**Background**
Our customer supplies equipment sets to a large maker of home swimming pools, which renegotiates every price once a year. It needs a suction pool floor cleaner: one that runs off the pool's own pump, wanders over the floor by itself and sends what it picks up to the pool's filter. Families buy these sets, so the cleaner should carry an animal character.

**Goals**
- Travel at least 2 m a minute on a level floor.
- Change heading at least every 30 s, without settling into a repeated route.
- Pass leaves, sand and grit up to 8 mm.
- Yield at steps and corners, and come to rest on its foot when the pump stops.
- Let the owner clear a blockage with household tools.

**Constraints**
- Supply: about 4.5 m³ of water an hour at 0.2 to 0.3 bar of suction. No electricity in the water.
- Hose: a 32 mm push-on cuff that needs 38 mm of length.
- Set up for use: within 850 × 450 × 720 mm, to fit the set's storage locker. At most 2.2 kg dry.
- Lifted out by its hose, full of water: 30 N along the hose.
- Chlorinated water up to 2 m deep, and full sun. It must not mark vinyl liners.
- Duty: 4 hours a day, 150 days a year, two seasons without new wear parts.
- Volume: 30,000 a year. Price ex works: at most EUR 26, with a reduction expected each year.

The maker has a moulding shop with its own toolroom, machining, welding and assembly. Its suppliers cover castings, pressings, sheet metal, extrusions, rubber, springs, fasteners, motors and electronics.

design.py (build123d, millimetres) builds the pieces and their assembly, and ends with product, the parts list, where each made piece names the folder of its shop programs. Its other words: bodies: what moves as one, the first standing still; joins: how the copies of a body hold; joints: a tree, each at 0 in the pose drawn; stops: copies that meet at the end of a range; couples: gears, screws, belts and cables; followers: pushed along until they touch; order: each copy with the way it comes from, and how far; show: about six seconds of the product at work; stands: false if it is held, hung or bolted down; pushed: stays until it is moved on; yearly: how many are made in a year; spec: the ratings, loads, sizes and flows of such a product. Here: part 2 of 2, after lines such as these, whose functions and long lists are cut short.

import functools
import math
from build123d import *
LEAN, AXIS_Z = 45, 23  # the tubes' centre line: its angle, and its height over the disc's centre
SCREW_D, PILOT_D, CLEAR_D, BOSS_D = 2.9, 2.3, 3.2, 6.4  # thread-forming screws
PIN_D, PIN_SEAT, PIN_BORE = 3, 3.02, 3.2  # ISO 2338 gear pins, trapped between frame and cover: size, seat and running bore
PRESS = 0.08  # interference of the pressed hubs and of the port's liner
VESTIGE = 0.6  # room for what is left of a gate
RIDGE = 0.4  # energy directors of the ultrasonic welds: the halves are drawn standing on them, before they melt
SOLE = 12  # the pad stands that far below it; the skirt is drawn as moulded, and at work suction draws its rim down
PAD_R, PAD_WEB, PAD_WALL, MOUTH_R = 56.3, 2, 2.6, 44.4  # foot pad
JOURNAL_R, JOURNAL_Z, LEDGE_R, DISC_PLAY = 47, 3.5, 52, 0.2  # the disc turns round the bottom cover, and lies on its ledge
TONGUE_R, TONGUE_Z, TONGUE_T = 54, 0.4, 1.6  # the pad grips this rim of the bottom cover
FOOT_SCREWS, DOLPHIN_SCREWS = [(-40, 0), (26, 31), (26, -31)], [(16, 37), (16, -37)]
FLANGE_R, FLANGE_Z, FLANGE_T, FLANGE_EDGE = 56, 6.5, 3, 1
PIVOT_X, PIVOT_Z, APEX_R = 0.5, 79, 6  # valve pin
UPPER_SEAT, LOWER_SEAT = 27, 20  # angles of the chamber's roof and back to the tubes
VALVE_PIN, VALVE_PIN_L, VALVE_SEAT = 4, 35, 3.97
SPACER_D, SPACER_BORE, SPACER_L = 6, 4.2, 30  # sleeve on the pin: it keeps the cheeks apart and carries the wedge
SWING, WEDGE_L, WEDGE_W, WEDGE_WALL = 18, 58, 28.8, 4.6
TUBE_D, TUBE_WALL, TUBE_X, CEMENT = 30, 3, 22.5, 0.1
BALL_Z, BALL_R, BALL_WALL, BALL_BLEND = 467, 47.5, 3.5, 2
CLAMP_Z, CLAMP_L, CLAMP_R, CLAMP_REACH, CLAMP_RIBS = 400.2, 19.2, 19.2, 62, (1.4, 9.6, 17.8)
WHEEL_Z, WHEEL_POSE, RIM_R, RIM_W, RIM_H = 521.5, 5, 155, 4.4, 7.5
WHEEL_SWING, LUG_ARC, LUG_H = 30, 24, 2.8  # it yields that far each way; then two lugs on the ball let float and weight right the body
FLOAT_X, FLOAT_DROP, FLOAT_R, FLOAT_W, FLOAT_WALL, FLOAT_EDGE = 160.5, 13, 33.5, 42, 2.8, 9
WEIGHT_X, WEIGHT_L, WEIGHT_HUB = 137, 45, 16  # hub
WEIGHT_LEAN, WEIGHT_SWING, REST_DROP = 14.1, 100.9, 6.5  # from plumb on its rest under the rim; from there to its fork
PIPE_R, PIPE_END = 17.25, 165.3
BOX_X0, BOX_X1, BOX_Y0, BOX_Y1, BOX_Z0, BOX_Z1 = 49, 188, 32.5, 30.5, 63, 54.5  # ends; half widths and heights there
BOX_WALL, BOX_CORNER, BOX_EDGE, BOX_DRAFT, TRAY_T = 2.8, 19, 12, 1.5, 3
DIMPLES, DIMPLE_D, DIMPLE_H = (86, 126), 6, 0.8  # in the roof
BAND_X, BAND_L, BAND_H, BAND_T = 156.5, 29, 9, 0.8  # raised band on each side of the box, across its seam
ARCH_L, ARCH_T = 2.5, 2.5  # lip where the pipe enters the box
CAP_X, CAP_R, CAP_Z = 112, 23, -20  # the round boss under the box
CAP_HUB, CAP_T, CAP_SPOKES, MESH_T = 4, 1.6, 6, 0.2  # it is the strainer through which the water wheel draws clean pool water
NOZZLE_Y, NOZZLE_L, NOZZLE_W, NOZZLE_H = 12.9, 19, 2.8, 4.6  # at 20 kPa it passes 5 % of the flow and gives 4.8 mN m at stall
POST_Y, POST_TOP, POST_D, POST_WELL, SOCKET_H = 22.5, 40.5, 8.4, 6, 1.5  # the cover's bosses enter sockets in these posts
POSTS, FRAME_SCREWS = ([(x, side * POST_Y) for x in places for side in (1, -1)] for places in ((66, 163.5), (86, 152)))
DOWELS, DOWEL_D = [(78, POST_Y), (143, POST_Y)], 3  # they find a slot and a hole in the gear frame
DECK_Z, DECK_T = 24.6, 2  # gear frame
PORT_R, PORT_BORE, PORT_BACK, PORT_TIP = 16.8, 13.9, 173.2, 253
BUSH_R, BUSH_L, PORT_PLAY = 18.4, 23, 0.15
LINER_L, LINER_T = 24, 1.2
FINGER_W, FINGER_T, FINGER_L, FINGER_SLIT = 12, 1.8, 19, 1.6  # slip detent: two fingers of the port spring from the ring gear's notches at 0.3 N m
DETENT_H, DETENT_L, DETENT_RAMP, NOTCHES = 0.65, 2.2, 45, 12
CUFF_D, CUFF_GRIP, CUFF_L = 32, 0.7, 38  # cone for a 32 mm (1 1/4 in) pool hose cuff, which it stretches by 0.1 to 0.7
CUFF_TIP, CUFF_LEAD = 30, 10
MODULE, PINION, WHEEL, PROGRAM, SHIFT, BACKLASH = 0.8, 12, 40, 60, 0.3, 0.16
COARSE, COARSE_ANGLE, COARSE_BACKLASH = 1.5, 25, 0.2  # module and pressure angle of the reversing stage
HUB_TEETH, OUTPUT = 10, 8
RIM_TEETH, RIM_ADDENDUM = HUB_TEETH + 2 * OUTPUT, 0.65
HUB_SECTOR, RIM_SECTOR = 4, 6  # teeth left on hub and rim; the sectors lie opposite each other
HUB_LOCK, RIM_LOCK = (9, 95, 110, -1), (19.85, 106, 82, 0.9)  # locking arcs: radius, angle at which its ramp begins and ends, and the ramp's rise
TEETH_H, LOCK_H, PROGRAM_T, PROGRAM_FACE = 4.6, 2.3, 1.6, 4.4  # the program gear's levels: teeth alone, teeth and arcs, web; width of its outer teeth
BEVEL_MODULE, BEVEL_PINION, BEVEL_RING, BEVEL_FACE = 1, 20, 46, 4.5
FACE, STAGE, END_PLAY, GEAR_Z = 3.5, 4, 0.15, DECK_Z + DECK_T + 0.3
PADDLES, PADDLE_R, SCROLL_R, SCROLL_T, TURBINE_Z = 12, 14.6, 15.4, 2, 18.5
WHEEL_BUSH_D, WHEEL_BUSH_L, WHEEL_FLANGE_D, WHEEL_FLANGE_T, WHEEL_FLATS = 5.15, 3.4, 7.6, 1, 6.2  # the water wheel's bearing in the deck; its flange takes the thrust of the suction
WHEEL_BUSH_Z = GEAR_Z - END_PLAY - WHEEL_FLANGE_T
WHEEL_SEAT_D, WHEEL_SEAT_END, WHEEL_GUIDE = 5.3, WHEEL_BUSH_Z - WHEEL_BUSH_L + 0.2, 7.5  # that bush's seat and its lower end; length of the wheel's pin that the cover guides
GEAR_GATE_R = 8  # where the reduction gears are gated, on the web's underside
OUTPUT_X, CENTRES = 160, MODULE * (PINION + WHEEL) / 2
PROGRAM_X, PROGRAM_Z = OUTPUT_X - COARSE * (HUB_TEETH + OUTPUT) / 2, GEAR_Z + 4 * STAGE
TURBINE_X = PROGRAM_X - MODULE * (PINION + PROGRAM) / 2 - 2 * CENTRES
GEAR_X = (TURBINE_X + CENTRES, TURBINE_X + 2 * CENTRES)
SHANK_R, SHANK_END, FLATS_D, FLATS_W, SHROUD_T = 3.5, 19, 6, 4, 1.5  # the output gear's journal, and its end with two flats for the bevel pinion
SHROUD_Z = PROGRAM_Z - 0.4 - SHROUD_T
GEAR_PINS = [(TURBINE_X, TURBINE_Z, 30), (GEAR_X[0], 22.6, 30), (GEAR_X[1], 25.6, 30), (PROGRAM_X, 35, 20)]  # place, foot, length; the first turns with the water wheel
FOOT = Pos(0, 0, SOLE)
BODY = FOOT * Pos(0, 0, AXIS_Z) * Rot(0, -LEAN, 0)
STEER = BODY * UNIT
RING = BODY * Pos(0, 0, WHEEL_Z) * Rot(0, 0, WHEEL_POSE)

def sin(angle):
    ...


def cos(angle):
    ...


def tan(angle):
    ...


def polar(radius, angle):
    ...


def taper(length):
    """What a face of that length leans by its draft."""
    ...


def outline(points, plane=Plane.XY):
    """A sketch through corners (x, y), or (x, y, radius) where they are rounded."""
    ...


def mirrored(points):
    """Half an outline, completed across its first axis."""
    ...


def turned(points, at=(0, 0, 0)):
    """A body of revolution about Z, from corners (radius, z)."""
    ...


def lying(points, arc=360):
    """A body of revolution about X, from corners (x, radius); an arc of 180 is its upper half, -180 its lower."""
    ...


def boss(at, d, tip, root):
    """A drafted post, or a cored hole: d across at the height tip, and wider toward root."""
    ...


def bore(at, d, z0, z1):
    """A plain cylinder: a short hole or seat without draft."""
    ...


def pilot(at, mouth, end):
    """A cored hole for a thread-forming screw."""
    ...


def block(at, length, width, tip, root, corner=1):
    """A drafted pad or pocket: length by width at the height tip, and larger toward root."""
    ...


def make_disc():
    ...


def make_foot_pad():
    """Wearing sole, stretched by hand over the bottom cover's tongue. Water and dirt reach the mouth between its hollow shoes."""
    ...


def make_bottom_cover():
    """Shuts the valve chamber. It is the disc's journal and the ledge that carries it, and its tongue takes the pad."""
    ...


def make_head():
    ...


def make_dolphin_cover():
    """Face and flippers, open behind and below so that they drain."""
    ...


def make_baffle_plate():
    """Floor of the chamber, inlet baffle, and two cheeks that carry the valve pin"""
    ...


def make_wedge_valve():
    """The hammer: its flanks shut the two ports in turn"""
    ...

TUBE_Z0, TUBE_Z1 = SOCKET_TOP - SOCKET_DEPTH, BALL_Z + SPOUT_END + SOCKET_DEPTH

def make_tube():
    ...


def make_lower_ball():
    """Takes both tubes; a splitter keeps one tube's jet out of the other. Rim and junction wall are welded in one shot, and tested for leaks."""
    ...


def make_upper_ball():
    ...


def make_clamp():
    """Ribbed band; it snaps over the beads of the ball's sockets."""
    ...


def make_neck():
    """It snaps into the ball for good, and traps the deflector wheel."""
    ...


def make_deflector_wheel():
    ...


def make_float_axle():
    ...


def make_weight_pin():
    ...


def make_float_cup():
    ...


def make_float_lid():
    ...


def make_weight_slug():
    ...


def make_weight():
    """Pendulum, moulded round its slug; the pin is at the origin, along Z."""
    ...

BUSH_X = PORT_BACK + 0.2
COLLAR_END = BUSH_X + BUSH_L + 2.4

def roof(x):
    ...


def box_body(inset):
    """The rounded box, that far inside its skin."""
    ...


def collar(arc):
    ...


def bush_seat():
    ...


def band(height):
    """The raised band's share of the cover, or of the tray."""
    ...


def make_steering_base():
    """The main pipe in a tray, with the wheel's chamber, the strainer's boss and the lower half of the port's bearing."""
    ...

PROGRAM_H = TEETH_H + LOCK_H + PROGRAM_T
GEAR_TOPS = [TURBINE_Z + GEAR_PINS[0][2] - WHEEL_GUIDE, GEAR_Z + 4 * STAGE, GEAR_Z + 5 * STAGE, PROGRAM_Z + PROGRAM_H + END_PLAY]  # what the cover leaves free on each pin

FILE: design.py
def make_steering_cover():
    """The box: it holds the upper ends of the gear pins, and traps the hose port. A bulkhead and three ribs back the port's bush to its inner end."""
    hanging = [boss(at, POST_WELL, POST_TOP, 70) for at in POSTS] + [boss((x, 0), BOSS_D, z, 70) for (x, *_), z in zip(GEAR_PINS, GEAR_TOPS)]
    hanging += [block((BUSH_X + 1.6, 0), 1.5, 2 * BOX_Y0, 2.8, 70, 0.3), *(block((BUSH_X + 8.6, y), 14, 1.3, 10, 70, 0.3) for y in (-10, 0, 10))]
    hanging = [b & box_body(BOX_WALL / 2) for b in hanging]
    arch = lying([(BOX_X0 - ARCH_L, 0), (BOX_X0 - ARCH_L + 0.3, PIPE_R + ARCH_T, 1.2), (BOX_X0 + 2, PIPE_R + ARCH_T), (BOX_X0 + 2, 0)], 180)
    raised = band(BAND_H)
    with BuildPart() as cover:
        add([box_body(0), collar(180), arch, raised])
        add(box_body(BOX_WALL), mode=Mode.SUBTRACT)
        add(hanging)
        add([bush_seat(), lying([(0, 0), (0, PIPE_R + 0.1), (BOX_X0 + 9, PIPE_R + 0.1), (BOX_X0 + 9, 0)])], mode=Mode.SUBTRACT)
        add([pilot((x, y), POST_TOP, roof(x) - BOX_WALL - 1) for x, y in POSTS], mode=Mode.SUBTRACT)
        add([turned([(0, -DIMPLE_H), (DIMPLE_D / 2 - DIMPLE_H, -DIMPLE_H), (DIMPLE_D / 2 + 1, 1), (0, 1)], (x, 0, roof(x))) for x in DIMPLES], mode=Mode.SUBTRACT)
        for (x, foot, length), z in zip(GEAR_PINS, GEAR_TOPS):
            r, top = PIN_D / 2 + 0.08, foot + length + 0.3
            add(turned([(0, z), (r + 0.8, z), (r + taper(top - z), z + 0.9), (r, top), (0, top)], (x, 0)), mode=Mode.SUBTRACT)
            if top < roof(x) - BOX_WALL - 1:
                add(boss((x, 0), 2.2, roof(x) - BOX_WALL, top - 1), mode=Mode.SUBTRACT)
    return cover.part


def make_strainer_cap():
    """Clamps the mesh at its rim and its middle; the origin lies on the mesh."""
    hub = MESH_T - CAP_HUB
    with BuildPart() as cap:
        add(turned([(CLEAR_D / 2, hub), (BOSS_D / 2 + 0.1, hub), (BOSS_D / 2 + 0.2, 0), (CAP_R, 0), (CAP_R - 0.2, -2, 0.8), (5, hub - CAP_T), (CLEAR_D / 2, hub - CAP_T)]))
        with BuildSketch():  # windows between the spokes
            Circle(CAP_R - 2.4)
            Circle(5.6, mode=Mode.SUBTRACT)
            with PolarLocations(CAP_R / 2, CAP_SPOKES):
                Rectangle(CAP_R, 2.4, mode=Mode.SUBTRACT)
        extrude(amount=hub - 2, taper=-1, mode=Mode.SUBTRACT)
    return cap.part


# ---------------------------------------------------------------- steering unit: gear train

def half_tooth(teeth, radius, module, shift, backlash, angle):
    """Half the angle of an involute tooth at that radius."""
    pitch = module * teeth / 2
    roll = math.acos(min(pitch * cos(angle) / radius, 1))
    return math.degrees((module * (math.pi / 2 + 2 * shift * tan(angle)) - backlash / 2) / (2 * pitch) + tan(angle) - math.radians(angle) - math.tan(roll) + roll)


def flank(teeth, low, high, module=MODULE, shift=0, backlash=BACKLASH, angle=20):
    """Radius and half angle at the root, where the involute starts, in its middle and at the tip."""
    start = max(module * teeth / 2 * cos(angle), low)
    radii = [start, (start + high) / 2, high] if start < low + 0.2 else [low, start, (start + high) / 2, high]
    return [(r if k else low, half_tooth(teeth, r, module, shift, backlash, angle)) for k, r in enumerate(radii)]


def flat_face(edges):
    face = Face(Wire(edges))
    return face if face.normal_at().Z > 0 else -face


def toothed(teeth, side, count=None):
    """A sketch of a gear whose teeth have that flank. count: only so many teeth, about +X."""
    edges, middles = [], [(k - (count - 1) / 2) * 360 / teeth for k in range(count)] if count else [k * 360 / teeth for k in range(teeth)]
    for a, following in zip(middles, [*middles[1:], middles[0] + 360]):
        rise, fall = ([polar(r, a + s * half) for r, half in side] for s in (-1, 1))
        edges += [Edge.make_line(*p[:2]) for p in (rise, fall) if len(side) > 3]
        edges += [Edge.make_three_point_arc(*rise[-3:]), Edge.make_three_point_arc(rise[-1], polar(side[-1][0], a), fall[-1]), Edge.make_three_point_arc(*fall[-3:])]
        edges.append(Edge.make_three_point_arc(fall[0], polar(side[0][0], (a + following) / 2), polar(side[0][0], following - side[0][1])))
    return flat_face(edges)


def spur(teeth, z, shift, gap=False):
    """A spur gear's sketch, with a tooth or a gap on the X axis."""
    pitch = MODULE * teeth / 2
    return Pos(0, 0, z) * Rot(0, 0, gap * 180 / teeth) * toothed(teeth, flank(teeth, pitch + MODULE * (shift - 1.25), pitch + MODULE * (shift + 1), shift=shift))


def coarse_flank(teeth, below=1.25, above=1, backlash=COARSE_BACKLASH):
    """A flank of the reversing stage, so many modules below and above the pitch circle."""
    return flank(teeth, COARSE * (teeth / 2 - below), COARSE * (teeth / 2 + above), COARSE, backlash=backlash, angle=COARSE_ANGLE)


def pie(radius, span):
    """A disc without the sector that lies within span degrees of +X."""
    return flat_face([Edge.make_three_point_arc(*(polar(radius, a) for a in (span, 180, -span))), *Wire.make_polygon([polar(radius, -span), (0, 0), polar(radius, span)], close=False).edges()])


RIM_ROOT = COARSE * (RIM_TEETH / 2 + 1.25)


def rim_room():
    """The room inside the program gear's rim. A sector of inward teeth stands in it, the first and last cut back to the locking arcs."""
    gaps, step = coarse_flank(RIM_TEETH, RIM_ADDENDUM, 1.25, -COARSE_BACKLASH), 180 / RIM_TEETH
    return Rot(0, 0, 180) * (toothed(RIM_TEETH, gaps, RIM_SECTOR + 1) + pie(RIM_ROOT, RIM_SECTOR * step) + pie(RIM_LOCK[0], (RIM_SECTOR - 2) * step))


def lock(arc, tooth, back, side):
    """A locking arc from a sector's end tooth to its lead-in ramp, backed by a wall at the radius back."""
    radius, knee, end, rise = arc
    face = [[(radius, tooth), (radius, (tooth + knee) / 2), (radius, knee)], [(radius, knee), (radius + 0.375 * rise, (knee + end) / 2), (radius + rise, end)], [(back, end), (back, (tooth + end) / 2), (back, tooth)]]
    points = [[polar(r, side * a) for r, a in three] for three in face]
    return Pos(0, 0, TEETH_H) * flat_face([*(Edge.make_three_point_arc(*three) for three in points), Edge.make_line(points[1][2], points[2][0]), Edge.make_line(points[2][2], points[0][0])])


def bevel(teeth, mate):
    """A ring of straight bevel teeth about Z, with the apex of their cones at the origin."""
    cone, length = math.degrees(math.atan2(teeth, mate)), BEVEL_MODULE * math.hypot(teeth, mate) / 2
    back, small = length * tan(cone), 1 - BEVEL_FACE / length
    corner = lambda h, k=1: (k * (length * sin(cone) + h * cos(cone)), k * (length * cos(cone) - h * sin(cone)))
    side = flank(teeth / cos(cone), back - 1.25 * BEVEL_MODULE, back + BEVEL_MODULE, BEVEL_MODULE, backlash=1.5 * BACKLASH)
    heights = (0.5 * length * cos(cone), 1.5 * length * cos(cone))
    ends = [Pos(0, 0, z) * toothed(teeth, [(z * corner(r - back)[0] / corner(r - back)[1], half / cos(cone)) for r, half in side]) for z in heights]
    blank = turned([corner(1.2, small), corner(1.2), corner(-2), corner(-2, small)])
    return Solid.make_loft([e.outer_wire() for e in ends], ruled=True) & blank, corner, small


def bevel_side(teeth, mate):
    """All that lies on the toothed side of a bevel gear's back cone."""
    corner = bevel(teeth, mate)[1]
    return turned([(0, -50), (100, -50), (100, corner(1.2)[1]), corner(1.2), corner(-1.6), (0, corner(-1.6)[1])])


def make_gear_frame():
    """Deck that shuts the wheel's chamber, with the seat of the wheel's bush, the pin seats and the output gear's sleeve."""
    top, ear, sleeve, rear = DECK_Z + DECK_T, POST_Y + 3.9, SHROUD_Z - END_PLAY, FRAME_SCREWS[-1][0]
    feet = [GEAR_Z - END_PLAY, GEAR_Z + STAGE - END_PLAY, PROGRAM_Z - END_PLAY]
    slot, hole = DOWELS
    wheel = (TURBINE_X, 0)
    with BuildPart() as frame:
        with BuildSketch(Plane.XY.offset(DECK_Z)):
            add(outline(mirrored([(OUTPUT_X + 8, 6, 4), (rear + 4.5, 16.5), (rear + 4.5, ear, 3), (hole[0] - 4, ear, 3), (hole[0] - 10, 16, 3), (FRAME_SCREWS[0][0] + 11, 16, 3), (FRAME_SCREWS[0][0] + 5, ear, 3),
                                  (slot[0] - 4.5, ear, 3), (slot[0] - 4.5, 16), (TURBINE_X - NOZZLE_L, 16, 1)])))
            with Locations((TURBINE_X, 0)):
                Circle(SCROLL_R + SCROLL_T + 0.2)
            with Locations(*FRAME_SCREWS):
                Circle(CLEAR_D / 2, mode=Mode.SUBTRACT)
            with Locations(hole):
                Circle(DOWEL_D / 2 + 0.05, mode=Mode.SUBTRACT)
            with Locations(slot):
                SlotOverall(DOWEL_D + 1.2, DOWEL_D + 0.1, mode=Mode.SUBTRACT)
        extrude(amount=DECK_T)
        add(boss((GEAR_X[0], 0), 2 * GEAR_GATE_R + 3, GEAR_Z - VESTIGE, top), mode=Mode.SUBTRACT)
        add([boss((x, 0), BOSS_D, z, top - 1) for (x, *_), z in zip(GEAR_PINS[1:], feet)] + [boss((GEAR_X[0], 0), 5.6, GEAR_PINS[1][1] - 1, top - 1), boss(wheel, WHEEL_SEAT_D + 3.5, WHEEL_SEAT_END, top - 1)])
        add([boss((OUTPUT_X, 0), 2 * SHANK_R + 4.2, sleeve, top - 1), block((PROGRAM_X, 0), 18, 1.6, sleeve - 2, top - 1, 0.5)])
        add([Pos(OUTPUT_X, 0) * Rot(0, 0, side * 112) * block((11.5, 0), 14, 1.6, top + 8, top - 1, 0.5) for side in (1, -1)])  # ribs from the sleeve to its screws
        add([boss((OUTPUT_X, 0), 2 * SHANK_R + 0.2, DECK_Z, sleeve), bore(wheel, WHEEL_SEAT_D, WHEEL_SEAT_END, top), block(wheel, WHEEL_FLANGE_D + 2 * VESTIGE, WHEEL_FLATS + 0.2, WHEEL_BUSH_Z, top, 1.5)], mode=Mode.SUBTRACT)
        for (x, foot, _), z in zip(GEAR_PINS[1:], feet):
            add([boss((x, 0), PIN_SEAT, foot, z), boss((x, 0), 2.2, foot + 1, TURBINE_Z)], mode=Mode.SUBTRACT)
    return frame.part


def make_wheel_bush():
    """Water-lubricated bearing of the water wheel's pin. Two flats keep it from turning, and the pinion keeps it in; the origin lies under its flange."""
    r, body, end = PIN_BORE / 2, WHEEL_BUSH_D / 2, -WHEEL_BUSH_L
    with BuildPart() as bush:
        add(turned([(r, WHEEL_FLANGE_T), (r, end + 0.4), (r + 0.25, end), (body - 0.3, end), (body, end + 0.5), (body, 0), (WHEEL_FLANGE_D / 2, 0), (WHEEL_FLANGE_D / 2, WHEEL_FLANGE_T)]))
        Box(2 * WHEEL_FLANGE_D, WHEEL_FLATS, 4 * WHEEL_BUSH_L, mode=Mode.INTERSECT)
    return bush.part


TURBINE_T, TURBINE_H, PADDLE_H = 1.1, WHEEL_BUSH_Z - WHEEL_BUSH_L - END_PLAY - TURBINE_Z, DECK_Z - 0.4 - TURBINE_Z  # the water wheel's plate, hub and paddles


def make_water_wheel():
    paddle = block((PADDLE_R / 2 + 3, 0), PADDLE_R - 6, 1, PADDLE_H, 0, 0.3)
    with BuildPart() as wheel:
        add([bore((0, 0), 2 * PADDLE_R - 4, 0, TURBINE_T), boss((0, 0), BOSS_D, TURBINE_H, 0)])
        with PolarLocations(0, PADDLES):
            add(paddle)
        add(bore((0, 0), PIN_D - PRESS, 0, TURBINE_H), mode=Mode.SUBTRACT)
    return wheel.part


def make_wheel_pinion():
    with BuildPart() as pinion:
        extrude(spur(PINION, 0, SHIFT), STAGE - END_PLAY)
        add(bore((0, 0), PIN_D - PRESS, 0, STAGE), mode=Mode.SUBTRACT)
    return pinion.part


def make_reduction_gear():
    with BuildPart() as gear:
        extrude(spur(WHEEL, 0, -SHIFT, gap=True), FACE)
        add(turned([(3.8, 0), (12.6, 0), (12.4, FACE - 2), (4, FACE - 2)]), mode=Mode.SUBTRACT)
        extrude(spur(PINION, FACE, SHIFT), 2 * STAGE - END_PLAY - FACE)
        add(bore((0, 0), PIN_BORE, 0, 20), mode=Mode.SUBTRACT)
    return gear.part


def make_program_gear():
    """Its hub sector turns the output gear one way, its rim sector the other. In the pauses an arc lies against two of that gear's long teeth and keeps its phase."""
    hub_end, rim_end = (HUB_SECTOR - 1) * 180 / HUB_TEETH, 180 - (RIM_SECTOR - 1) * 180 / RIM_TEETH
    with BuildPart() as gear:
        extrude(spur(PROGRAM, 0, -SHIFT, gap=True), PROGRAM_FACE)
        add(boss((0, 0), 2 * RIM_ROOT + 3.2, PROGRAM_H, PROGRAM_FACE))
        extrude(rim_room(), TEETH_H + LOCK_H, dir=(0, 0, 1), mode=Mode.SUBTRACT)
        extrude(toothed(HUB_TEETH, coarse_flank(HUB_TEETH), HUB_SECTOR), TEETH_H + LOCK_H)
        for side in (1, -1):
            extrude(lock(HUB_LOCK, hub_end, PIN_D, side), LOCK_H)
            extrude(lock(RIM_LOCK, rim_end, RIM_ROOT + 0.5, side), LOCK_H)
        add(bore((0, 0), PIN_BORE, 0, 20), mode=Mode.SUBTRACT)
    return gear.part


def flats(less):
    """The end of the output gear's shank, or the hole that it is pressed into."""
    return bore((0, 0), FLATS_D - less, SHANK_END, DECK_Z) & Solid.make_box(FLATS_W - less, 2 * FLATS_D, DECK_Z, Plane(((less - FLATS_W) / 2, -FLATS_D, 0)))


def make_output_gear():
    """Shank, shroud and eight teeth, of which every other one is long and reaches the locking arcs; the origin lies on the pipe's axis."""
    side, back, shroud = coarse_flank(OUTPUT), DECK_Z - END_PLAY, SHROUD_Z + SHROUD_T
    with BuildPart() as gear:
        add([flats(0), boss((0, 0), 2 * SHANK_R, back, SHROUD_Z), bore((0, 0), 2 * side[-1][0] + 0.2, SHROUD_Z, shroud)])
        extrude(Pos(0, 0, shroud) * toothed(OUTPUT, side), TEETH_H + 0.05)
        extrude(Pos(0, 0, shroud) * Rot(0, 0, 360 / OUTPUT) * toothed(OUTPUT // 2, side), TEETH_H + LOCK_H + 0.05)
        add(boss((0, 0), 2.8, back + 1.5, PROGRAM_Z + PROGRAM_H), mode=Mode.SUBTRACT)
    return gear.part


def make_bevel_pinion():
    """The origin is the apex of the bevel pair."""
    teeth, corner, small = bevel(BEVEL_PINION, BEVEL_RING)
    back, inner, outer = DECK_Z - END_PLAY, corner(-1.6, small), corner(-1.6)
    with BuildPart() as pinion:
        add(teeth)
        add(turned([(0, SHANK_END), (4.7, SHANK_END), (4.9, back - 2.6), (inner[0] - 0.9, back - 2.6), (inner[0] - 0.7, inner[1]), inner, outer, (outer[0] - 0.6, back), (0, back)]))
        add(flats(PRESS), mode=Mode.SUBTRACT)
    return pinion.part


PORT_FACE, RING_BACK = PIPE_END + 1.05 + LINER_T - OUTPUT_X, PORT_BACK - OUTPUT_X  # from the apex of the bevel pair


def detent(height, z0, z1):
    """A V-shaped tooth on the port's journal."""
    half = (height + 0.4) / tan(DETENT_RAMP)
    return Solid.extrude(outline(mirrored([(PORT_R + height, 0), (PORT_R - 0.4, half)]), Plane.XY.offset(z0)), (0, 0, z1 - z0))


def finger_slits():
    """Four round-ended slits, which free the two fingers."""
    end, half = PORT_FACE + FINGER_L + FINGER_SLIT / 2, FINGER_SLIT / 2
    slit = outline([(half + taper(FINGER_L), PORT_FACE), (half, end, 0.9 * half), (-half, end, 0.9 * half), (-half - taper(FINGER_L), PORT_FACE)], Plane.YZ.offset(-BUSH_R))
    return [Pos(0, side * (FINGER_W / 2 + half)) * Solid.extrude(slit, (2 * BUSH_R, 0, 0)) for side in (1, -1)]


def make_ring_gear():
    """Bevel gear that turns the hose port through its notches; the origin is the apex of the bevel pair."""
    teeth, corner, small = bevel(BEVEL_RING, BEVEL_PINION)
    inner, outer, r = corner(-1.6, small), corner(-1.6), PORT_R + PORT_PLAY
    notch = detent(DETENT_H + 0.08, 0, RING_BACK + 1)
    with BuildPart() as gear:
        add(teeth)
        add(turned([(r, inner[1]), inner, outer, (outer[0] - 0.3, RING_BACK), (r, RING_BACK)]))
        with PolarLocations(0, NOTCHES):
            add(notch, mode=Mode.SUBTRACT)
    return gear.part


def make_hose_port():
    """Thrust flange, detent fingers, journal and hose cone; the origin is the apex of the bevel pair."""
    face, out, tip = PORT_FACE, COLLAR_END - OUTPUT_X, PORT_TIP - OUTPUT_X
    seat, root, cuff = face + 1.7, face + FINGER_L, (CUFF_D + CUFF_GRIP) / 2
    tooth = detent(DETENT_H, face + 1, seat + DETENT_L)
    relief = boss((0, 0), 2 * (PORT_R - taper(root - RING_BACK) - FINGER_T), root, face) & block((0, 0), 2 * BUSH_R, FINGER_W + FINGER_SLIT, root, face)
    with BuildPart() as port:
        add(turned([(PORT_BORE, face), (PORT_R + 1.1, face), (PORT_R + 1.1, seat), (PORT_R + taper(RING_BACK - seat), seat), (PORT_R - taper(out - RING_BACK), out),
                    (cuff, tip - CUFF_L), (cuff - taper(CUFF_L - CUFF_LEAD), tip - CUFF_LEAD, 20), (CUFF_TIP / 2, tip, 1), (PORT_BORE - taper(tip - face), tip)]))
        with PolarLocations(0, 2):
            add(tooth)
        add([relief, *finger_slits()], mode=Mode.SUBTRACT)
    return port.part


def make_port_liner():
    """Shuts the fingers' slits off from the dirty water. Suction presses its flange on the thrust washer, which seals the port; the origin lies on the port's face."""
    r, lean = PORT_BORE + PRESS / 2, taper(LINER_L)
    with BuildPart() as liner:
        add(turned([(r, -LINER_T - 0.8), (r + 0.7, -LINER_T - 0.8), (r + 0.95, -LINER_T - 0.5), (r + 0.95, -LINER_T), (PORT_R + 1.1, -LINER_T), (PORT_R + 1.1, 0), (r, 0),
                    (r - taper(LINER_L - 0.6), LINER_L - 0.6), (r - lean - 0.3, LINER_L), (r - lean - LINER_T, LINER_L), (r - LINER_T, 0.5)]))
    return liner.part


def make_seal_bush():
    """Bearing of the port, with the same taper as its journal; it runs close, to keep grit out of the box."""
    r, lean = PORT_R + PORT_PLAY, taper(BUSH_L)
    with BuildPart() as bush:
        add(turned([(r, 0), (BUSH_R, 0), (BUSH_R - lean, BUSH_L), (r - lean, BUSH_L)]))
    return bush.part


# ---------------------------------------------------------------- bought parts

def make_thrust_washer():
    with BuildPart() as washer:
        add(turned([(15, 0), (18, 0), (18, 1), (15, 1)]))
    return washer.part


def make_strainer_mesh():
    with BuildPart() as mesh:
        add(turned([(BOSS_D / 2 + 0.1, 0), (CAP_R, 0), (CAP_R, MESH_T), (BOSS_D / 2 + 0.1, MESH_T)]))
    return mesh.part


def make_valve_sleeve():
    with BuildPart() as sleeve:
        Cylinder(SPACER_D / 2, SPACER_L)
        Cylinder(SPACER_BORE / 2, SPACER_L, mode=Mode.SUBTRACT)
    return sleeve.part


def make_pin(d, length):
    c = d / 10
    with BuildPart() as pin:
        add(turned([(0, 0), (d / 2 - c, 0), (d / 2, c), (d / 2, length - c), (d / 2 - c, length), (0, length)]))
    return pin.part


def make_screw(length):
    with BuildPart() as screw:
        add(turned([(0, -length), (0.3, -length), (SCREW_D / 2, 2.3 - length), (SCREW_D / 2, 0), (2.75, 0), (2.75, 1.4), (1.8, 2.4), (0, 2.4)]))
        with Locations((0, 0, 2.4)), PolarLocations(0, 2, angular_range=180):
            Box(3, 0.7, 2.6, mode=Mode.SUBTRACT)
    return screw.part


ACROSS, UPWARD, ALONG = Rot(90, 0, 0), Rot(180, 0, 0), Rot(0, 90, 0)
VALVE = BODY * Pos(PIVOT_X, 0, PIVOT_Z)
FLOAT = RING * Pos(FLOAT_X, 0, -FLOAT_DROP)
WEIGHT = RING * Pos(-WEIGHT_X, 0, 0)
HANGING = WEIGHT * Rot(0, 180 - LEAN - WEIGHT_LEAN, 0) * ACROSS
PORT = STEER * Pos(OUTPUT_X, 0, 0) * ALONG * Rot(0, 0, 180 / BEVEL_RING)
WEDGE_REST = (UPPER_SEAT + LOWER_SEAT - SWING) / 2 - LOWER_SEAT  # from the tubes' line, when it lies on the lower seat

if __name__ == "__main__":
    tube, gear = make_tube(), make_reduction_gear()
    foot_screw, screw = make_screw(16), make_screw(13)
    long_pin, short_pin = (make_pin(PIN_D, length) for *_, length in GEAR_PINS[2:])
    assembly = Compound(children=[
        BODY * make_head(),  # Head-1
        FOOT * make_dolphin_cover(),  # Dolphin cover-1
        BODY * make_baffle_plate(),  # Baffle plate-1
        VALVE * Rot(0, 90 - WEDGE_REST, 0) * ACROSS * make_wedge_valve(),  # Wedge valve-1
        VALVE * ACROSS * Pos(0, 0, -VALVE_PIN_L / 2) * make_pin(VALVE_PIN, VALVE_PIN_L),  # Valve pin-1
        VALVE * ACROSS * make_valve_sleeve(),  # Valve sleeve-1
        FOOT * make_bottom_cover(),  # Bottom cover-1
        FOOT * make_disc(),  # Disc-1
        FOOT * make_foot_pad(),  # Foot pad-1
        *[FOOT * Pos(*at, JOURNAL_Z) * UPWARD * foot_screw for at in FOOT_SCREWS],  # Foot screw
        *[FOOT * Pos(*at, FLANGE_Z) * UPWARD * screw for at in DOLPHIN_SCREWS],  # Dolphin screw
        BODY * Pos(TUBE_X, 0, TUBE_Z0) * tube,  # Upper tube-1
        BODY * Pos(-TUBE_X, 0, TUBE_Z0) * tube,  # Lower tube-1
        BODY * Pos(0, 0, CLAMP_Z) * make_clamp(),  # Clamp-1
        BODY * Pos(0, 0, BALL_Z) * make_lower_ball(),  # Lower ball-1
        BODY * Pos(0, 0, BALL_Z + RIDGE) * make_upper_ball(),  # Upper ball-1
        BODY * make_neck(),  # Neck-1
        RING * make_deflector_wheel(),  # Deflector wheel-1
        FLOAT * ACROSS * Pos(0, 0, RIDGE / 2) * make_float_cup(),  # Float cup-1
        FLOAT * ACROSS * UPWARD * Pos(0, 0, RIDGE / 2) * make_float_lid(),  # Float lid-1
        FLOAT * ACROSS * UPWARD * make_float_axle(),  # Float axle-1
        HANGING * make_weight(),  # Weight-1
        HANGING * Pos(WEIGHT_L, 0, 0) * make_weight_slug(),  # Weight slug-1
        WEIGHT * ACROSS * UPWARD * make_weight_pin(),  # Weight pin-1
        STEER * make_steering_base(),  # Steering base-1
        STEER * make_steering_cover(),  # Steering cover-1
        STEER * Pos(CAP_X, 0, CAP_Z - MESH_T) * make_strainer_mesh(),  # Strainer mesh-1
        STEER * Pos(CAP_X, 0, CAP_Z - MESH_T) * make_strainer_cap(),  # Strainer cap-1
        STEER * Pos(CAP_X, 0, CAP_Z - CAP_HUB - CAP_T) * UPWARD * make_screw(9.5),  # Strainer screw-1
        STEER * make_gear_frame(),  # Gear frame-1
        STEER * Pos(TURBINE_X, 0, WHEEL_BUSH_Z) * make_wheel_bush(),  # Wheel bush-1
        STEER * Pos(TURBINE_X, 0, TURBINE_Z) * long_pin,  # Water wheel pin-1
        *[STEER * Pos(x, 0, z) * long_pin for x, z, _ in GEAR_PINS[1:3]],  # Gear pin
        STEER * Pos(PROGRAM_X, 0, GEAR_PINS[3][1]) * short_pin,  # Program pin-1
        STEER * Pos(TURBINE_X, 0, TURBINE_Z) * make_water_wheel(),  # Water wheel-1
        STEER * Pos(TURBINE_X, 0, GEAR_Z) * make_wheel_pinion(),  # Wheel pinion-1
        *[STEER * Pos(GEAR_X[k % 2], 0, GEAR_Z + k * STAGE) * gear for k in range(4)],  # Reduction gear
        STEER * Pos(PROGRAM_X, 0, PROGRAM_Z) * make_program_gear(),  # Program gear-1
        STEER * Pos(OUTPUT_X, 0, 0) * make_output_gear(),  # Output gear-1
        STEER * Pos(OUTPUT_X, 0, 0) * make_bevel_pinion(),  # Bevel pinion-1
        PORT * make_ring_gear(),  # Ring gear-1
        PORT * make_hose_port(),  # Hose port-1
        PORT * Pos(0, 0, PORT_FACE) * make_port_liner(),  # Port liner-1
        STEER * Pos(BUSH_X, 0, 0) * ALONG * make_seal_bush(),  # Seal bush-1
        STEER * Pos(PIPE_END, 0, 0) * ALONG * make_thrust_washer(),  # Thrust washer-1
        *[STEER * Pos(*at, POST_TOP - 2) * UPWARD * screw for at in POSTS],  # Cover screw
        *[STEER * Pos(*at, DECK_Z + DECK_T) * screw for at in FRAME_SCREWS],  # Frame screw
    ])

LIGHT, DARK, WHITE = "#4fc3f0 plastic", "#25389a plastic", "white plastic"
# What the sun reaches is moulded in UV-stabilised, chlorine-resistant grades, which go by their base resins here
MADE = {
    "Head": ("ABS", LIGHT), "Dolphin cover": ("ABS", LIGHT), "Baffle plate": ("ABS", LIGHT), "Wedge valve": ("TPU", DARK), "Bottom cover": ("ABS", LIGHT), "Disc": ("TPU", "#2a4796 plastic"),
    "Foot pad": ("TPU", LIGHT), "Clamp": ("PP", LIGHT), "Lower ball": ("ABS", DARK), "Upper ball": ("ABS", DARK), "Neck": ("ABS", LIGHT), "Deflector wheel": ("PP", LIGHT),
    "Float cup": ("ABS", DARK), "Float lid": ("ABS", DARK), "Weight": ("PP", DARK), "Weight slug": ("stainless steel 316", "stainless steel"), "Steering base": ("ABS", LIGHT),
    "Steering cover": ("ABS", LIGHT), "Strainer cap": ("ABS", LIGHT), "Gear frame": ("ABS", WHITE), "Water wheel": ("acetal (POM)", WHITE), "Reduction gear": ("acetal (POM)", WHITE),
    "Program gear": ("acetal (POM)", WHITE), "Output gear": ("acetal (POM)", WHITE), "Hose port": ("acetal (POM)", LIGHT), "Seal bush": ("HDPE", WHITE),
    "Ring gear": ("acetal (POM)", WHITE), "Float axle": ("acetal (POM)", LIGHT), "Weight pin": ("acetal (POM)", LIGHT),
    "Wheel pinion": ("acetal (POM)", WHITE), "Bevel pinion": ("acetal (POM)", WHITE), "Port liner": ("HDPE", WHITE), "Wheel bush": ("HDPE", WHITE),
}
STAINLESS = {
    "Cover screw": "TAPPING 2.9x13", "Frame screw": "TAPPING 2.9x13", "Dolphin screw": "TAPPING 2.9x13", "Foot screw": "TAPPING 2.9x16", "Strainer screw": "TAPPING 2.9x9.5",
    "Valve pin": "ISO2338 4x35", "Water wheel pin": "ISO2338 3x30", "Gear pin": "ISO2338 3x30", "Program pin": "ISO2338 3x20",
}

TRAIN = [  # from the water wheel to the program gear: joint, copy, place
    ("water wheel", "Wheel pinion-1", TURBINE_X, GEAR_Z),
    *((f"gear {k + 1}", f"Reduction gear-{k + 1}", GEAR_X[k % 2], GEAR_Z + k * STAGE) for k in range(4)),
    ("program", "Program gear-1", PROGRAM_X, PROGRAM_Z),
]
WHEEL_RANGE = [-WHEEL_SWING - WHEEL_POSE, WHEEL_SWING - WHEEL_POSE]
FRAME_PINS = ["Gear pin-1", "Gear pin-2", "Program pin-1"]


def spot(place):
    return [round(v, 4) for v in place.position]


def way(frame, x, y, z):
    return [round(v, 6) for v in (frame * Pos(x, y, z)).position - frame.position]


def hinge(name, on, moves, place, x, y, z, **more):
    return {"name": name, "type": "hinge", "on": on, "moves": moves, "at": spot(place), "axis": way(place, x, y, z), **more}


def put(what, source, travel):
    return {"put": what if isinstance(what, list) else [what], "from": source, "travel": travel}


def copies(name, count):
    return [f"{name}-{k + 1}" for k in range(count)]


UP, DOWN, SIDE, RISE, LID, UNDER = [0, 0, 1], [0, 0, -1], [0, -1, 0], way(BODY, 0, 0, 1), way(STEER, 0, 0, 1), way(STEER, 0, 0, -1)

product = {
    "name": "Twin-tube suction pool cleaner with steering unit",
    "yearly": 30000,

    "pieces": {
        **{name: {"folder": name.lower().replace(" ", "_"), "material": material, "finish": finish} for name, (material, finish) in MADE.items()},
        "Upper tube": {"folder": "tube", "material": "PVC", "finish": DARK},
        "Lower tube": {"folder": "tube", "material": "PVC", "finish": LIGHT},
        **{name: {"bought": size, "material": "stainless steel 316", "finish": "stainless steel"} for name, size in STAINLESS.items()},
        "Valve sleeve": {"bought": "round spacer M4 x 30, bore 4.2, outside 6", "material": "stainless steel 316", "finish": "stainless steel", "grams": 3.5},
        "Strainer mesh": {"bought": "woven wire filter disc 46 x 6.6, 150 mesh", "material": "stainless steel 316", "finish": "stainless steel", "grams": 0.6},
        "Thrust washer": {"bought": "PTFE washer 30 x 36 x 1", "material": "PTFE", "finish": WHITE, "grams": 0.7},
    },
    "bodies": {  # the ring gear turns with the port, but clicks round it when overloaded
        "body": ["Head-1"], "disc": ["Disc-1"], "valve": ["Wedge valve-1"], "deflector": ["Deflector wheel-1", "Float axle-1", "Weight pin-1"], "float": ["Float cup-1", "Float lid-1"],
        "weight": ["Weight-1", "Weight slug-1"], "output": ["Output gear-1", "Bevel pinion-1"], "port": ["Hose port-1", "Ring gear-1", "Port liner-1"],
        "water wheel": ["Wheel pinion-1", "Water wheel pin-1", "Water wheel-1"], **{name: [copy] for name, copy, *_ in TRAIN[1:]},
    },
    "joins": [
        # Solvent cement; on the tubes, the kind for PVC to ABS
        *([tube, socket, "glue"] for tube in ("Upper tube-1", "Lower tube-1") for socket in ("Head-1", "Lower ball-1")), ["Steering base-1", "Neck-1", "glue"],
        # Ultrasonic welds
        ["Upper ball-1", "Lower ball-1", "weld"], ["Float lid-1", "Float cup-1", "weld"],
        ["Clamp-1", "Lower ball-1", "snap"], ["Neck-1", "Upper ball-1", "snap"], ["Float axle-1", "Deflector wheel-1", "snap"], ["Weight pin-1", "Deflector wheel-1", "snap"],
        ["Weight-1", "Weight slug-1", "overmould"],
        ["Foot pad-1", "Bottom cover-1", "snap"], ["Port liner-1", "Hose port-1", "press"],
        ["Water wheel pin-1", "Water wheel-1", "press"], ["Water wheel pin-1", "Wheel pinion-1", "press"], ["Output gear-1", "Bevel pinion-1", "press"],
        ["Valve pin-1", "Baffle plate-1", "press"],  # a push fit for assembly only: two pads in the head trap the pin
    ],
    "joints": [
        hinge("disc", "body", "disc", FOOT * Pos(0, 0, (JOURNAL_Z + FLANGE_Z) / 2), 0, 0, 1),
        hinge("valve", "body", "valve", VALVE, 0, -1, 0, range=[0, SWING], holds_by="load"),
        hinge("deflector", "body", "deflector", RING, 0, 0, 1, range=WHEEL_RANGE, holds_by="load"),
        hinge("float", "deflector", "float", FLOAT, 0, 1, 0),
        hinge("weight", "deflector", "weight", WEIGHT, 0, 1, 0, range=[-WEIGHT_SWING, 0], holds_by="load"),
        *(hinge(name, "body", name, STEER * Pos(x, 0, z + 2), 0, 0, 1) for name, _, x, z in TRAIN),
        hinge("output", "body", "output", STEER * Pos(OUTPUT_X, 0, (DECK_Z + SHROUD_Z) / 2), 0, 0, 1),
        hinge("steering", "body", "port", STEER * Pos(BUSH_X + BUSH_L / 2, 0, 0), 1, 0, 0),
    ],
    "stops": [
        *({"joint": "valve", "at": at, "between": ["Wedge valve-1", "Head-1"]} for at in (0, SWING)),
        *({"joint": "weight", "at": at, "between": ["Weight-1", "Deflector wheel-1"]} for at in (-WEIGHT_SWING, 0)),
        *({"joint": "deflector", "at": at, "between": ["Deflector wheel-1", "Upper ball-1"]} for at in WHEEL_RANGE),
    ],
    "couples": [  # the water wheel drives the train; it is listed from its slow end, so that one turn is a whole cycle
        *({"follows": fast[0], "drive": slow[0], "ratio": -(PROGRAM if slow is TRAIN[-1] else WHEEL) / PINION, "between": [fast[1], slow[1]]} for slow, fast in zip(TRAIN[::-1], TRAIN[-2::-1])),
        {"follows": "steering", "drive": "output", "ratio": -BEVEL_PINION / BEVEL_RING, "between": ["Ring gear-1", "Bevel pinion-1"]},
    ],
    "followers": [{"joint": "output", "between": ["Output gear-1", "Program gear-1"], "pushed": True}],
    "order": [
        {"group": "wedge", "steps": [{"put": ["Wedge valve-1"]}, put("Valve sleeve-1", SIDE, 35)]},
        {"group": "valve", "steps": [{"put": ["Baffle plate-1"]}, put("@wedge", way(BODY, -1, 0, 0), 70), put("Valve pin-1", SIDE, 40)]},
        {"put": ["Head-1"]}, put("@valve", way(BODY, 0, 0, -1), 160), put("Dolphin cover-1", UP, 80), put(copies("Dolphin screw", 2), DOWN, 20),
        put("Disc-1", DOWN, 20), put("Bottom cover-1", DOWN, 20), put(copies("Foot screw", 3), DOWN, 25), put("Foot pad-1", DOWN, 20),
        put(["Upper tube-1", "Lower tube-1"], RISE, 30),
        {"group": "junction", "steps": [{"put": ["Lower ball-1"]}, put("Upper ball-1", RISE, 10), put("Clamp-1", way(BODY, 0, 0, -1), 30)]},
        put("@junction", RISE, 30),
        {"group": "float", "steps": [{"put": ["Float cup-1"]}, put("Float lid-1", way(RING, 0, 1, 0), 10)]},
        {"group": "weight", "steps": [{"put": ["Weight slug-1"]}, put("Weight-1", way(RING, 0, -1, 0), 25)]},  # it is moulded round the slug, not slid on
        {"group": "deflector", "steps": [
            {"put": ["Deflector wheel-1"]}, put("@float", way(RING, 0, 0, -1), 50), put("Float axle-1", way(RING, 0, -1, 0), 60),
            put("@weight", way(RING, 0, 0, -1), 30), put("Weight pin-1", way(RING, 0, -1, 0), 32)]},
        put("@deflector", RISE, 60),
        {"group": "port", "steps": [
            {"put": ["Hose port-1"]}, put("Port liner-1", way(STEER, -1, 0, 0), 28), put("Thrust washer-1", way(STEER, -1, 0, 0), 10), put("Ring gear-1", way(STEER, 1, 0, 0), 90), put("Seal bush-1", way(STEER, 1, 0, 0), 85)]},
        {"group": "wheel", "steps": [{"put": ["Water wheel-1"]}, put("Water wheel pin-1", LID, 10)]},
        {"group": "frame", "steps": [{"put": ["Gear frame-1"]}, put("Wheel bush-1", LID, 8), put("@wheel", UNDER, 32), put("Wheel pinion-1", LID, 25), put("Output gear-1", LID, 28), put("Bevel pinion-1", UNDER, 8)]},
        {"group": "steering", "steps": [  # the program gear is timed: a short tooth of the output gear stands in the middle gap of its hub sector
            {"put": ["Steering base-1"]}, put("@port", LID, 55), put("@frame", LID, 40), put(copies("Frame screw", 4), LID, 30),
            put(FRAME_PINS, LID, 35), *(put(copy, LID, 35) for _, copy, *_ in TRAIN[1:]), put("Steering cover-1", LID, 65), put(copies("Cover screw", 4), UNDER, 80),
            put("Strainer mesh-1", UNDER, 12), put("Strainer cap-1", UNDER, 12), put("Strainer screw-1", UNDER, 15), put("Neck-1", way(STEER, -1, 0, 0), 25)]},
        put("@steering", RISE, 65),
    ],
    "show": [
        {"move": {"valve": SWING * (k % 2), "program": 30 * k, "disc": 6 * k, "deflector": round(24 * sin(30 * k)), "float": 60 * k, "weight": round(-30 + 30 * cos(60 * k))}, "seconds": 0.5, "steady": True}
        for k in range(1, 13)
    ],
    "stands": False,  # under water the air in float and ball keeps it on its foot, and suction holds it down; dry, it lies on its deflector wheel
    # There are no motors, cables, boards or sensors: the pool's pump is the only supply, and its switch is the stop
    "spec": {
        "grams": 1900,
        "loads": [{"on": "Hose port-1", "newtons": 30, "way": way(STEER, 1, 0, 0)}],  # lifted out by its hose, full of water
        "flows": [{"of": "water", "bar": 0.3, "in": spot(FOOT * Pos(PAD_R - 6, 0, (TONGUE_Z - PAD_WEB - SOLE) / 2)), "out": spot(STEER * Pos(PORT_TIP - 4, 0, 0)), "bore": 10}],  # the 0.3 bar is suction
    },
}
